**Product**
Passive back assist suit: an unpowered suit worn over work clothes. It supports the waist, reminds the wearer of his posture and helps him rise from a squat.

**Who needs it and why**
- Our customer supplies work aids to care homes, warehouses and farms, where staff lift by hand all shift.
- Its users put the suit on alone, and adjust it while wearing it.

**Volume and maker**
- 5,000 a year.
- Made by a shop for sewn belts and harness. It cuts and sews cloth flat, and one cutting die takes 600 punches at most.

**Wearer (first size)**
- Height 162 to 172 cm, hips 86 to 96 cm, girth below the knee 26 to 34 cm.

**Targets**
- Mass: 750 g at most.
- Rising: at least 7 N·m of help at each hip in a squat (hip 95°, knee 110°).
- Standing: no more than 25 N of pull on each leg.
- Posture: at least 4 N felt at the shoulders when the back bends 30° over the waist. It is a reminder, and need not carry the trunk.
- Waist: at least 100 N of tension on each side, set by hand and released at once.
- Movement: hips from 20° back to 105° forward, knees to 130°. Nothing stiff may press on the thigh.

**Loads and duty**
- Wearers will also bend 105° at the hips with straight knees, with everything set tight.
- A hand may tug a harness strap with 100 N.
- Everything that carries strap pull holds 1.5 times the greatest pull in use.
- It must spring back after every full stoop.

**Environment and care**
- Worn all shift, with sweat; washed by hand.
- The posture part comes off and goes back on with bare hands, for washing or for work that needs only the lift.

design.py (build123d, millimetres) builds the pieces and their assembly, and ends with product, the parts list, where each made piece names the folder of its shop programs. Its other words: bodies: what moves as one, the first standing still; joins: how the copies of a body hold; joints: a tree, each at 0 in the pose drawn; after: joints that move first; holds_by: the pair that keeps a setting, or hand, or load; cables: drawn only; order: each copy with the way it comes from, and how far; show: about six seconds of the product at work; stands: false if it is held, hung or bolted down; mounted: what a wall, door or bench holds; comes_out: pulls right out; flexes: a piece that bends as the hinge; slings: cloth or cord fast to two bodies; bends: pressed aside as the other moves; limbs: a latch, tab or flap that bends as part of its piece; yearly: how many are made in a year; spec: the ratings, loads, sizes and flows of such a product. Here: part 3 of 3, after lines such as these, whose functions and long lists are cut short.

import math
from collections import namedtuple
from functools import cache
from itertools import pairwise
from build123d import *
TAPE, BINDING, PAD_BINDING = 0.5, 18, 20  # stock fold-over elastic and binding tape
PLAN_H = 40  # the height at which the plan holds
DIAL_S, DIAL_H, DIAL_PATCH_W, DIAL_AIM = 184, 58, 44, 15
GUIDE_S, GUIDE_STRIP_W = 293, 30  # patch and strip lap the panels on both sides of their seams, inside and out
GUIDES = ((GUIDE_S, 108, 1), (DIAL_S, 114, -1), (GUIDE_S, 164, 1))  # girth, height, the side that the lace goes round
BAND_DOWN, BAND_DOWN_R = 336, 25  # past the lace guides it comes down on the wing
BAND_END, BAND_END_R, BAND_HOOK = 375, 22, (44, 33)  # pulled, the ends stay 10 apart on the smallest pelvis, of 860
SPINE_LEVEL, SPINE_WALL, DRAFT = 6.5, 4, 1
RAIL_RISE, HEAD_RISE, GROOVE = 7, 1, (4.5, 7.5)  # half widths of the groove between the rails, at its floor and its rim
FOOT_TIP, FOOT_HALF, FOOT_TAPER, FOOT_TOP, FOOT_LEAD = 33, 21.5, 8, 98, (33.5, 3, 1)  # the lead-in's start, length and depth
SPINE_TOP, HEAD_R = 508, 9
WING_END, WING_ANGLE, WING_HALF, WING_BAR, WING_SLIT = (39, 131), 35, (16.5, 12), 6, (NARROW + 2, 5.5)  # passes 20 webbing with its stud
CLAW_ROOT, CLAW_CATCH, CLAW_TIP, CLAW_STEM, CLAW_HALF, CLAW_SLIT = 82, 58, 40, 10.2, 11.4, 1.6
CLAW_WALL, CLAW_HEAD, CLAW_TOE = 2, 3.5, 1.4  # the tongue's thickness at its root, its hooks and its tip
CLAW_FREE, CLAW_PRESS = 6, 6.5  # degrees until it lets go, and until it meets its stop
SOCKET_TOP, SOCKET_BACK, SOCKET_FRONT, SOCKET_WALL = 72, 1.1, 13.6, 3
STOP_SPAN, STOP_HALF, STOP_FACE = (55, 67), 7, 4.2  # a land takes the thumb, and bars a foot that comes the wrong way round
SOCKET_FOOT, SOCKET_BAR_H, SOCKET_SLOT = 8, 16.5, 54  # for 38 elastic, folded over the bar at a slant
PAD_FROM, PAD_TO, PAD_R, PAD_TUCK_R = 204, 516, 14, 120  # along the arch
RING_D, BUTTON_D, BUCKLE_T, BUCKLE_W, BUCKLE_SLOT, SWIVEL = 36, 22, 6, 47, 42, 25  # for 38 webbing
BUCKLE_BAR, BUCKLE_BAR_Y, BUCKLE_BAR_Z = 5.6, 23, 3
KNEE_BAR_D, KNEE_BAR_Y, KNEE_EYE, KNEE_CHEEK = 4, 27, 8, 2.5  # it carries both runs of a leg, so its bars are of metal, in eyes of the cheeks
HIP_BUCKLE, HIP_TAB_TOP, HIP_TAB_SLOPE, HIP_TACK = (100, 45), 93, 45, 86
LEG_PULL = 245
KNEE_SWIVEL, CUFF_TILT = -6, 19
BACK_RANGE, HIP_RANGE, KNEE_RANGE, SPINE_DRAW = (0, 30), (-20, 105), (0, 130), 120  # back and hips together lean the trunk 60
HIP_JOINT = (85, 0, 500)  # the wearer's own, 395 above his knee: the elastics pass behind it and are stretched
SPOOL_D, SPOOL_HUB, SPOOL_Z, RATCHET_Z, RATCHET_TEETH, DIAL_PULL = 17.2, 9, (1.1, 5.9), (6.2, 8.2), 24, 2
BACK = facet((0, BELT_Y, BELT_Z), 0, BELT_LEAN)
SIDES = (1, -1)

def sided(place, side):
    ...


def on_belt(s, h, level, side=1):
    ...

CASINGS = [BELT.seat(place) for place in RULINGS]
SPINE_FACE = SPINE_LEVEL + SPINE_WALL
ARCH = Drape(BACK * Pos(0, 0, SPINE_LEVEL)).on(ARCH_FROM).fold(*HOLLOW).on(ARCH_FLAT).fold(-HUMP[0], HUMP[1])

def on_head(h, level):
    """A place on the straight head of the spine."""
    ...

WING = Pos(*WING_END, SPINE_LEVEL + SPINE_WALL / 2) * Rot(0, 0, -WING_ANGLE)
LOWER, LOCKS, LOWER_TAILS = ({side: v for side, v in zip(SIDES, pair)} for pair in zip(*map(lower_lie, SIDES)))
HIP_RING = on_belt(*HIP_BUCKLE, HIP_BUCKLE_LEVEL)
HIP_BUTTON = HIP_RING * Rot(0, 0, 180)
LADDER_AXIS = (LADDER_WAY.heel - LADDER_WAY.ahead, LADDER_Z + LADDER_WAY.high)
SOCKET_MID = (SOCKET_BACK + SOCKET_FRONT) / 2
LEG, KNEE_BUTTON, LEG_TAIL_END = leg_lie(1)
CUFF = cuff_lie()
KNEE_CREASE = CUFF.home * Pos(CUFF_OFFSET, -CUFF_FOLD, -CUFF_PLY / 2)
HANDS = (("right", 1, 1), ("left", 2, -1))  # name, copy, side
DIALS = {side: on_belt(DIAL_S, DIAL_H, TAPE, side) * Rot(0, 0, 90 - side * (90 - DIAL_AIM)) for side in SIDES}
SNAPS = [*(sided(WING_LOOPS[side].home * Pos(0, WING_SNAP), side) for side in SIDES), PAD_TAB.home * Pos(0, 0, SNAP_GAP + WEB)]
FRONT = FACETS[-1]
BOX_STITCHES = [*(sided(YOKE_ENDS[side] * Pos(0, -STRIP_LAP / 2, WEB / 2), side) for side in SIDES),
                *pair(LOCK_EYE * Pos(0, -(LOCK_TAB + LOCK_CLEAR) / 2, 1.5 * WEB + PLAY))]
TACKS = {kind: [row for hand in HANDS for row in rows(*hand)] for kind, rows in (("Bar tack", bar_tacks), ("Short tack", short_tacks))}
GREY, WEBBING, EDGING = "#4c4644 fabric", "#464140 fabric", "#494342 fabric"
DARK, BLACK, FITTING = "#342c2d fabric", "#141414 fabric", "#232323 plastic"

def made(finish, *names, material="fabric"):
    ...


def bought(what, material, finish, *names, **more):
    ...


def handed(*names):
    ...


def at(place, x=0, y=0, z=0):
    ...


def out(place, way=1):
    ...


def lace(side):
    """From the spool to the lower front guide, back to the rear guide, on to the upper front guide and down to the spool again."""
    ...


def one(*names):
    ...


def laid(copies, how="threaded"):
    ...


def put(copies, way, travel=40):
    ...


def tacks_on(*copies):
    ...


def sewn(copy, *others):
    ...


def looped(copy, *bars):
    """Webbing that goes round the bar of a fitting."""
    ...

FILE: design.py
def joins_of(hand, n):
    """The seams and loops of one side."""
    def own(*names):
        return [f"{name} {hand}-1" for name in names]

    def nth(*names):
        return [f"{name}-{n}" for name in names]

    return [
        *sewn("Back mesh-1", *nth("Long casing", "Short casing", "Long seam tape", "Seam tape", "Hip tab", "Tab backing")),
        *sewn(*nth("Tab backing", "Long seam tape", "Seam tape")), *sewn("Socket loop-1", f"Long seam tape-{n}"),
        *sewn("Belt binding-1", *own("Gusset", "Stretch panel", "Wing", "Wing lining", "Dial patch", "Dial lining", "Guide strip", "Guide lining"),
              *nth("Long casing", "Short casing", "Long seam tape", "Seam tape")),
        *sewn(*own("Gusset", "Dial patch", "Dial lining"), *nth("Seam tape", "Short casing")),
        *sewn(*own("Stretch panel", "Dial patch", "Dial lining", "Guide strip", "Guide lining")),
        *sewn(*own("Wing", "Wing lining", "Guide strip")), *sewn(*own("Wing lining", "Guide lining")),
        *sewn(*own("Dial patch"), f"Dial housing-{n}", f"Lace guide-{2 * n - 1}"),  # through their thin flanges
        *sewn(*own("Guide strip"), f"Lace loop-{n}", f"Lace guide-{2 * n}"),
        *sewn(*nth("Long casing", "Long stay", "Long stay seam")), *sewn(*nth("Short casing", "Stay", "Stay seam")),  # the seams shut the stays in
        [*nth("Hip tab", "Hip ring"), "linked"], *sewn(*own("Band hook"), "Support band-1"),
        *sewn(*own("Shoulder foam", "Shoulder face", "Shoulder lining")),
        *sewn(*own("Shoulder binding", "Shoulder face", "Shoulder lining")),
        *sewn(*own("Shoulder strip", "Shoulder face", "Shoulder binding", "Chest strap")),  # stitched through the pad along both edges
        *sewn("Shoulder strap-1", *own("Shoulder strip"), f"Box stitch-{n}"),
        *sewn(f"Lock tab-{n}", *own("Shoulder face", "Shoulder binding"), f"Box stitch-{n + 2}"),
        *sewn(*nth("Lock tab", "Ladder lock")),  # the lock is sewn on by this loop round its bar
        *sewn(*own("Lower strap", "Wing loop"), f"Small tab-{n}"), *sewn(f"Large tab-{n}", *own("Leg strap"), f"Tab seam-{n}"),
        *sewn(*own("Cuff", "Cuff binding", "Tongue binding", "Cuff hook", "Cuff grip")),
        *sewn(f"Knee loop-{n}", *own("Cuff", "Tongue binding")),  # stitched shut round the lower bar, it is captive between the cheeks
        # The elastic runs free round the knee buckle's bar, so that both runs pull alike; the ladder locks hold it and the lower strap by friction
        *looped(*own("Leg strap"), *nth("Upper knee bar", "Hip button")), *looped(*own("Lower strap"), f"Ladder lock-{n}"),
        [*own("Wing loop"), "Spine-1", "linked"],
        *([copy, *own("Wing loop"), "crimp"] for copy in nth("Snap cap", "Snap stud")),
    ]


def joints_of(hand, n, side):
    buckle, dial = sided(KNEE_BUTTON, side), DIALS[side]
    return [
        # The suit has no hinge at the hip: the wearer's own joint guides the thigh
        {"name": f"{hand} hip", "type": "hinge", "on": "belt", "moves": f"{hand} thigh", "at": at(sided(Pos(HIP_JOINT), side)),
         "axis": [1, 0, 0], "range": list(HIP_RANGE), "holds_by": "load"},
        {"name": f"{hand} swivel", "type": "hinge", "on": f"{hand} thigh", "moves": f"{hand} knee", "at": at(buckle, z=BUCKLE_T / 2),
         "axis": out(buckle, side), "range": [-SWIVEL - KNEE_SWIVEL, SWIVEL - KNEE_SWIVEL], "holds_by": "load"},
        {"name": f"{hand} knee", "type": "hinge", "on": f"{hand} knee", "moves": f"{hand} shin", "at": at(sided(KNEE_CREASE, side)),
         "axis": [-1, 0, 0], "range": list(KNEE_RANGE), "flexes": f"Cuff {hand}-1"},
        {"name": f"{hand} dial", "type": "hinge", "on": "belt", "moves": f"{hand} spool", "at": at(dial, z=SPOOL_Z[1]),
         "axis": out(dial, -1), "holds_by": [f"Dial pawls-{n}", f"Dial housing-{n}"]},
        {"name": f"{hand} dial release", "type": "slide", "on": f"{hand} spool", "moves": f"{hand} knob", "at": at(dial, z=SPOOL_Z[1]),
         "axis": out(dial), "range": [0, DIAL_PULL], "holds_by": [f"Dial knob-{n}", f"Dial housing-{n}"]},
    ]


def padded(name, outward):
    """Lining, foam and face, then the binding round all three."""
    return [{"put": [name.format("lining")]}, *(put([name.format(layer)], outward) for layer in ("foam", "face")),
            *laid([name.format("binding")], "wound")]


def belt_steps(hand, n, side):
    def outward(s, way=1):
        return out(on_belt(s, PLAN_H, 0, side), way)

    wing = [{"put": one(f"Wing lining {hand}")}, put(one(f"Wing {hand}"), outward(BAND_DOWN))]
    if side > 0:
        wing.append(put(one("Belt hook"), out(FRONT, -1)))
    return [
        put(one(f"Gusset {hand}"), outward(DIAL_S)), put(one(f"Stretch panel {hand}"), outward((DIAL_S + GUIDE_S) / 2)),
        {"group": f"{hand} wing", "steps": wing}, put([f"@{hand} wing"], outward(BAND_DOWN)),
        *(put(one(f"{cover} {hand}"), outward(s, way)) for s, covers in ((DIAL_S, ("Dial patch", "Dial lining")), (GUIDE_S, ("Guide strip", "Guide lining")))
          for cover, way in zip(covers, (1, -1))),
        *(put([f"{piece}-{n}"], out(sided(place, side), way))
          for place, pieces in zip(CASINGS, (("Long stay", "Long casing", "Long seam tape"), ("Stay", "Short casing", "Seam tape")))
          for piece, way in zip(pieces, (1, 1, -1))),
        *laid([f"Long stay seam-{n}", f"Stay seam-{n}"]),
        put([f"Tab backing-{n}"], outward(HIP_BUCKLE[0], -1)),
    ]


def fitting_steps(hand, n, side):
    return [
        put([f"Dial {part}-{n}" for part in ("housing", "spool", "pawls", "knob", "screw")], out(DIALS[side])),
        *(put([copy], out(on_belt(s, h, 0, side)))
          for copy, (s, h, _) in zip((f"Lace loop-{n}", f"Lace guide-{2 * n - 1}", f"Lace guide-{2 * n}"), GUIDES)),
        *laid(tacks_on(f"Lace loop-{n}")),
        put([f"Hip ring-{n}", f"Hip button-{n}"], out(sided(HIP_RING, side))), *laid([f"Hip tab-{n}", *tacks_on(f"Hip tab-{n}")]),
    ]


def leg_steps(hand, n, side):
    down = list(-Plane(sided(CUFF.home, side)).y_dir)
    cuff = [{"put": one(f"Cuff {hand}")}, *(put(one(f"Cuff {part} {hand}"), down, 70) for part in ("hook", "grip")),
            *laid(one(f"Cuff binding {hand}", f"Tongue binding {hand}"), "wound")]
    return [
        put([f"{part}-{n}" for part in ("Knee ring", "Knee button", "Upper knee bar", "Lower knee bar")], out(sided(KNEE_BUTTON, side))),
        *laid(one(f"Leg strap {hand}")),
        put([f"Large tab-{n}"], out(sided(LEG_TAIL_END, side), -1)), *laid([f"Tab seam-{n}", *tacks_on(f"Large tab-{n}")]),
        {"group": f"{hand} cuff", "steps": cuff}, put([f"@{hand} cuff"], down), *laid([f"Knee loop-{n}", *tacks_on(f"Knee loop-{n}")]),
    ]


def harness_steps(hand, n, side):
    outward = [0.8 * side, 0, 0.6]
    strip, loop, lower = one(*(f"{part} {hand}" for part in ("Shoulder strip", "Wing loop", "Lower strap")))
    return [
        {"group": f"{hand} pad", "steps": padded(f"Shoulder {{}} {hand}-1", outward)}, put([f"@{hand} pad"], [-v for v in outward]),
        put([f"Ladder lock-{n}"], out(sided(LOCKS[1], side))),
        *laid([f"Lock tab-{n}", f"Box stitch-{n + 2}", strip, f"Box stitch-{n}", loop, lower, *tacks_on(strip, loop)]),
        put([f"Snap cap-{n}", f"Snap stud-{n}"], out(SNAPS[n - 1])), put([f"Small tab-{n}"], out(sided(LOWER_TAILS[side], side), -1)),
    ]


def both(**moves):
    return {f"{hand} {joint}": value for hand, _, _ in HANDS for joint, value in moves.items()}


KNEE_BUCKLE = "swivel buckle 38 mm with metal bars, 250 N working load, holds 368 N"
UP_SPINE = list(Plane(BACK).y_dir)
CLAW_BOX = [[-CLAW_HALF - 0.2, CLAW_TIP - CLAW_SLIT / 2, SPINE_LEVEL], [CLAW_HALF + 0.2, CLAW_ROOT - 1.5, SOCKET_FRONT]]

product = {
    "name": "Passive back assist suit",
    "yearly": 5000,
    "pieces": {
        **made("#7f8b9c plastic", "Spine", material="PP"),
        **made("#2a2a2a plastic", "Socket", material="acetal (POM)"),

        **made("white plastic", "Long stay", "Stay", material="PP"),
        **made(GREY, "Long casing", "Short casing", "Long seam tape", "Seam tape",
               *handed("Stretch panel", "Wing", "Wing lining", "Dial patch", "Dial lining", "Guide strip", "Guide lining"),
               *handed("Shoulder face", "Shoulder lining")),
        **made(DARK, "Pad face", "Pad lining", *handed("Gusset", "Cuff")),
        **made(WEBBING, "Socket loop", "Hip tab", "Tab backing", "Knee loop", "Lace loop", "Pad tab", "Shoulder strap", "Lock tab",
               *handed("Shoulder strip", "Wing loop", "Lower strap", "Chest strap")),
        **made(BLACK, "Support band", "Belt hook", "Small tab", *handed("Band hook", "Leg strap", "Cuff hook")),
        **made("#3b3838 fabric", "Large tab"),
        **made("#5a5656 foam", "Pad foam", *handed("Shoulder foam"), material="foam"),
        **made("#6b6b6b rubber", *handed("Cuff grip"), material="silicone"),
        **made("#2b2928 fabric", "Back mesh"),
        # Binding comes on the roll, and is only cut to length
        **{name: {"bought": f"{stock}, for the {name.lower().replace(' binding', '')}", "material": "fabric", "finish": EDGING}
           for stock, names in ((f"fold-over elastic {BINDING} mm, 80% stretch", ("Belt binding", "Band binding", *handed("Cuff binding", "Tongue binding"))),
                                (f"binding tape {PAD_BINDING} mm", ("Pad binding", *handed("Shoulder binding")))) for name in names},
        **bought("round swivel buckle 38 mm with ladder lock, 135 N working load, holds 184 N", "acetal (POM)", FITTING, "Hip ring", "Hip button"),
        **bought(KNEE_BUCKLE, "acetal (POM)", FITTING, "Knee ring", "Knee button"),
        **bought(KNEE_BUCKLE, "aluminium 7075-T6", "aluminium", "Upper knee bar", "Lower knee bar"),
        **bought("ladder lock 20 mm", "acetal (POM)", FITTING, "Ladder lock"),
        **bought("side release buckle 20 mm", "acetal (POM)", FITTING, "Chest plug", "Chest catch"),
        **bought("press stud 12.5 mm", "brass C260", "nickel", "Snap cap", "Snap stud"),
        **bought("lace dial 26 mm with ratchet", "PA6", FITTING, "Dial housing", "Dial knob"),
        **bought("lace dial 26 mm with ratchet", "acetal (POM)", "white plastic", "Dial spool"),
        **bought("lace dial 26 mm with ratchet", "acetal (POM)", "white plastic", "Dial pawls", flexible=True),
        **bought("lace dial 26 mm with ratchet", "stainless steel 304", "blackened steel", "Dial screw"),
        **bought("bonded polyester thread, sewn as a bar tack", "fabric", "#383433 fabric", "Bar tack", "Short tack"),
        **bought("bonded polyester thread, sewn as a cover stitch", "fabric", "#2a2a28 fabric", "Band seam"),
        **bought("bonded polyester thread, sewn as a box and cross", "fabric", "#383433 fabric", "Box stitch"),
        **bought("bonded polyester thread Tex 70, sewn as a large box and cross", "fabric", BLACK, "Strap stitch"),
        **bought("bonded polyester thread, sewn as a lock stitch", "fabric", "#383433 fabric", "Long stay seam", "Stay seam", "Tab seam"),
        **bought("sew-on lace guide 32 mm", "PA6", FITTING, "Lace guide"),
    },
    "bodies": {
        "belt": one("Back mesh"),
        # The band's ends are hooked to the belt, and are peeled off before the spine is drawn
        "spine": [*one("Spine", "Support band", "Band binding", "Band seam", *handed("Band hook", "Wing loop")),
                  "Snap cap-1", "Snap cap-2", "Snap stud-1", "Snap stud-2", *tacks_on(*one("Support band", *handed("Wing loop")))],
        "trunk": [*one("Pad face", "Pad foam", "Pad lining", "Pad binding", "Pad tab", "Shoulder strap", "Chest plug", "Chest catch",
                       *handed("Shoulder face", "Shoulder foam", "Shoulder lining", "Shoulder binding", "Shoulder strip",
                               "Chest strap", "Lower strap")),
                  "Snap cap-3", "Snap stud-3", *(f"{part}-{n}" for part in ("Ladder lock", "Lock tab", "Small tab") for n in (1, 2)),
                  *(f"Box stitch-{n}" for n, _ in enumerate(BOX_STITCHES, 1)),
                  *tacks_on(*one(*handed("Shoulder strip", "Chest strap")))],
        **{name: copies for hand, n, _ in HANDS for name, copies in {
            f"{hand} thigh": [f"Leg strap {hand}-1", f"Knee button-{n}", f"Upper knee bar-{n}", f"Large tab-{n}", f"Tab seam-{n}",
                              *tacks_on(f"Large tab-{n}")],
            f"{hand} knee": [f"Knee ring-{n}", f"Lower knee bar-{n}", f"Knee loop-{n}", f"Tongue binding {hand}-1", *tacks_on(f"Knee loop-{n}")],
            f"{hand} shin": one(*(f"{part} {hand}" for part in ("Cuff", "Cuff binding", "Cuff hook", "Cuff grip"))),
            f"{hand} spool": [f"Dial spool-{n}"],
            f"{hand} knob": [f"Dial knob-{n}", f"Dial pawls-{n}"]}.items()},
    },
    "joins": [
        *sewn(*one("Back mesh", "Belt binding", "Socket loop")),
        *sewn(*one("Socket loop", "Socket")),  # the socket is sewn on by its strap, which is tacked down beyond both side bars
        *sewn(*one("Belt hook", "Wing lining right", "Wing right")),  # stitched right through the wing
        *sewn(*one("Support band", "Band binding", "Band seam")),
        *looped(*one("Leg strap right", "Socket")), *sewn(*one("Strap stitch", *handed("Leg strap"))),
        *sewn(*one("Pad foam", "Pad face", "Pad lining")), *sewn(*one("Pad binding", "Pad face", "Pad lining")), *sewn(*one("Pad tab", "Pad face")),
        ["Pad tab-1", "Spine-1", "linked"], *looped(*one("Shoulder strap", "Spine")),
        ["Support band-1", "Spine-1", "linked"],  # it is only threaded through its slits
        ["Snap cap-3", "Pad tab-1", "crimp"], ["Snap stud-3", "Pad tab-1", "crimp"],
        *looped(*one("Chest strap right", "Chest plug")),  # friction in the plug's ladder lock keeps its setting
        *looped(*one("Chest strap left", "Chest catch")),
        *([copy, f"{kind}-{k}", "sew"] for kind, rows in TACKS.items() for k, (copy, _) in enumerate(rows, 1)),
        *(join for hand, n, _ in HANDS for join in joins_of(hand, n)),
    ],
    "joints": [
        {"name": "spine release", "type": "slide", "on": "belt", "moves": "spine", "at": at(BACK, 0, SOCKET_TOP, SOCKET_MID), "axis": UP_SPINE,
         "range": [0, SPINE_DRAW], "after": {"claw": CLAW_FREE}, "comes_out": True, "holds_by": "hand"},  # once it is home, the claw holds it
        # The spine curves all along its neck, and follows a twist or a side bend too
        {"name": "back bend", "type": "hinge", "on": "spine", "moves": "trunk", "at": at(ARCH.home, 0, PAD_FROM - 2, SPINE_WALL),
         "axis": [-1, 0, 0], "range": list(BACK_RANGE), "flexes": "Spine-1"},
        *(joint for hand in HANDS for joint in joints_of(*hand)),
    ],
    "limbs": [{"name": "claw", "of": "Spine-1", "box": CLAW_BOX, "at": at(BACK, 0, CLAW_BOX[1][1], SPINE_LEVEL + SPINE_WALL - CLAW_WALL / 2),
               "axis": [1, 0, 0], "range": [0, CLAW_PRESS]}],
    "slings": [*([f"Lower strap {hand}-1", "spine", "trunk"] for hand, _, _ in HANDS),
               *([f"Leg strap {hand}-1", "belt", f"{hand} thigh"] for hand, _, _ in HANDS)],
    "bends": [[f"Dial pawls-{n}", f"Dial housing-{n}"] for n in (1, 2)],
    # There is no supply, motor or board. The only cables are the two laces: each turn of a dial draws its stretch panel in by 15.
    "cables": [lace(side) for side in SIDES],
    # Cloth is sewn flat, and takes its curves only when it is worn; binding is folded round an edge as it is sewn on;
    # the harness is sewn up by itself and then threaded onto the spine
    "order": [
        {"put": one("Back mesh")},
        *(step for hand in HANDS[::-1] for step in belt_steps(*hand)),
        *laid(one("Belt binding"), "wound"),
        put(one("Socket"), out(BACK)), *laid(["Socket loop-1", *tacks_on("Long casing-1", "Long casing-2")]),
        *(step for hand in HANDS[::-1] for step in fitting_steps(*hand)),
        *(step for hand in HANDS[::-1] for step in leg_steps(*hand)), *laid(one("Strap stitch")),
        put(one("Spine"), UP_SPINE, 60),
        *laid(one("Shoulder strap")),
        {"group": "pad", "steps": padded("Pad {}-1", out(BACK))}, put(["@pad"], out(BACK, -1)),
        *laid(one("Pad tab")), put(["Snap cap-3", "Snap stud-3"], out(SNAPS[2])),
        *(step for hand in HANDS for step in harness_steps(*hand)),
        put(one("Chest plug", "Chest catch"), [0, 1, 0]), *laid([*one(*handed("Chest strap")), *tacks_on(*one(*handed("Chest strap")))]),
        {"group": "band", "steps": [{"put": one("Support band")},
                                    *(put(one(f"Band hook {hand}"), out(on_belt(BAND_END, PLAN_H, 0, side), -1)) for hand, _, side in HANDS),
                                    *laid(one("Band binding"), "wound"), *laid(["Band seam-1", *tacks_on("Support band-1")])]},
        *laid(["@band"]),
    ],
    "show": [
        {"move": both(dial=720), "seconds": 1},
        {"move": {"back bend": 28, **both(hip=30, knee=20)}, "seconds": 1.2},
        {"move": {"back bend": 18, **both(hip=95, knee=110, swivel=10)}, "seconds": 1.4},
        {"move": {"back bend": 0, **both(hip=0, knee=0, swivel=0)}, "seconds": 1.8},
        {"move": {f"{hand} dial release": DIAL_PULL for hand, _, _ in HANDS}, "seconds": 0.6},
    ],
    "spec": {"grams": 600, "loads": [
        # Both inner runs, both runs of one leg, and one outer run, in the deepest bend with straight knees and the tails pulled hard
        {"on": "Socket-1", "newtons": LEG_PULL, "way": [0, 0, -1], "at": at(BACK, 0, SOCKET_BAR_H, SOCKET_MID)},
        {"on": "Upper knee bar-1", "newtons": LEG_PULL, "way": list(Plane(KNEE_BUTTON).y_dir), "at": at(KNEE_BUTTON, 0, KNEE_BAR_Y, BUCKLE_BAR_Z)},
        {"on": "Hip button-1", "newtons": LEG_PULL / 2, "way": list(Plane(HIP_BUTTON).y_dir), "at": at(HIP_BUTTON, 0, *LADDER_AXIS)},
        # A stoop, with a margin; a hand on a lower strap; both lower straps pulling on the claw; a thumb on the claw
        {"on": "Spine-1", "newtons": 10, "way": [0, 1, 0], "at": at(on_head(SPINE_TOP - 4, HEAD_RISE + SPINE_WALL / 2))},
        {"on": "Spine-1", "newtons": 100, "way": list(Plane(BACK * WING).y_dir), "at": at(BACK * WING, y=-WING_BAR)},
        {"on": "Spine-1", "newtons": 165, "way": UP_SPINE, "at": at(BACK, 0, FOOT_TOP, SPINE_FACE - SPINE_WALL / 2)},
        {"on": "Socket-1", "newtons": 60, "way": out(BACK, -1), "at": at(BACK, 0, sum(STOP_SPAN) / 2, STOP_FACE)}]},
    "stands": False,
    "mounted": one("Back mesh"),
}
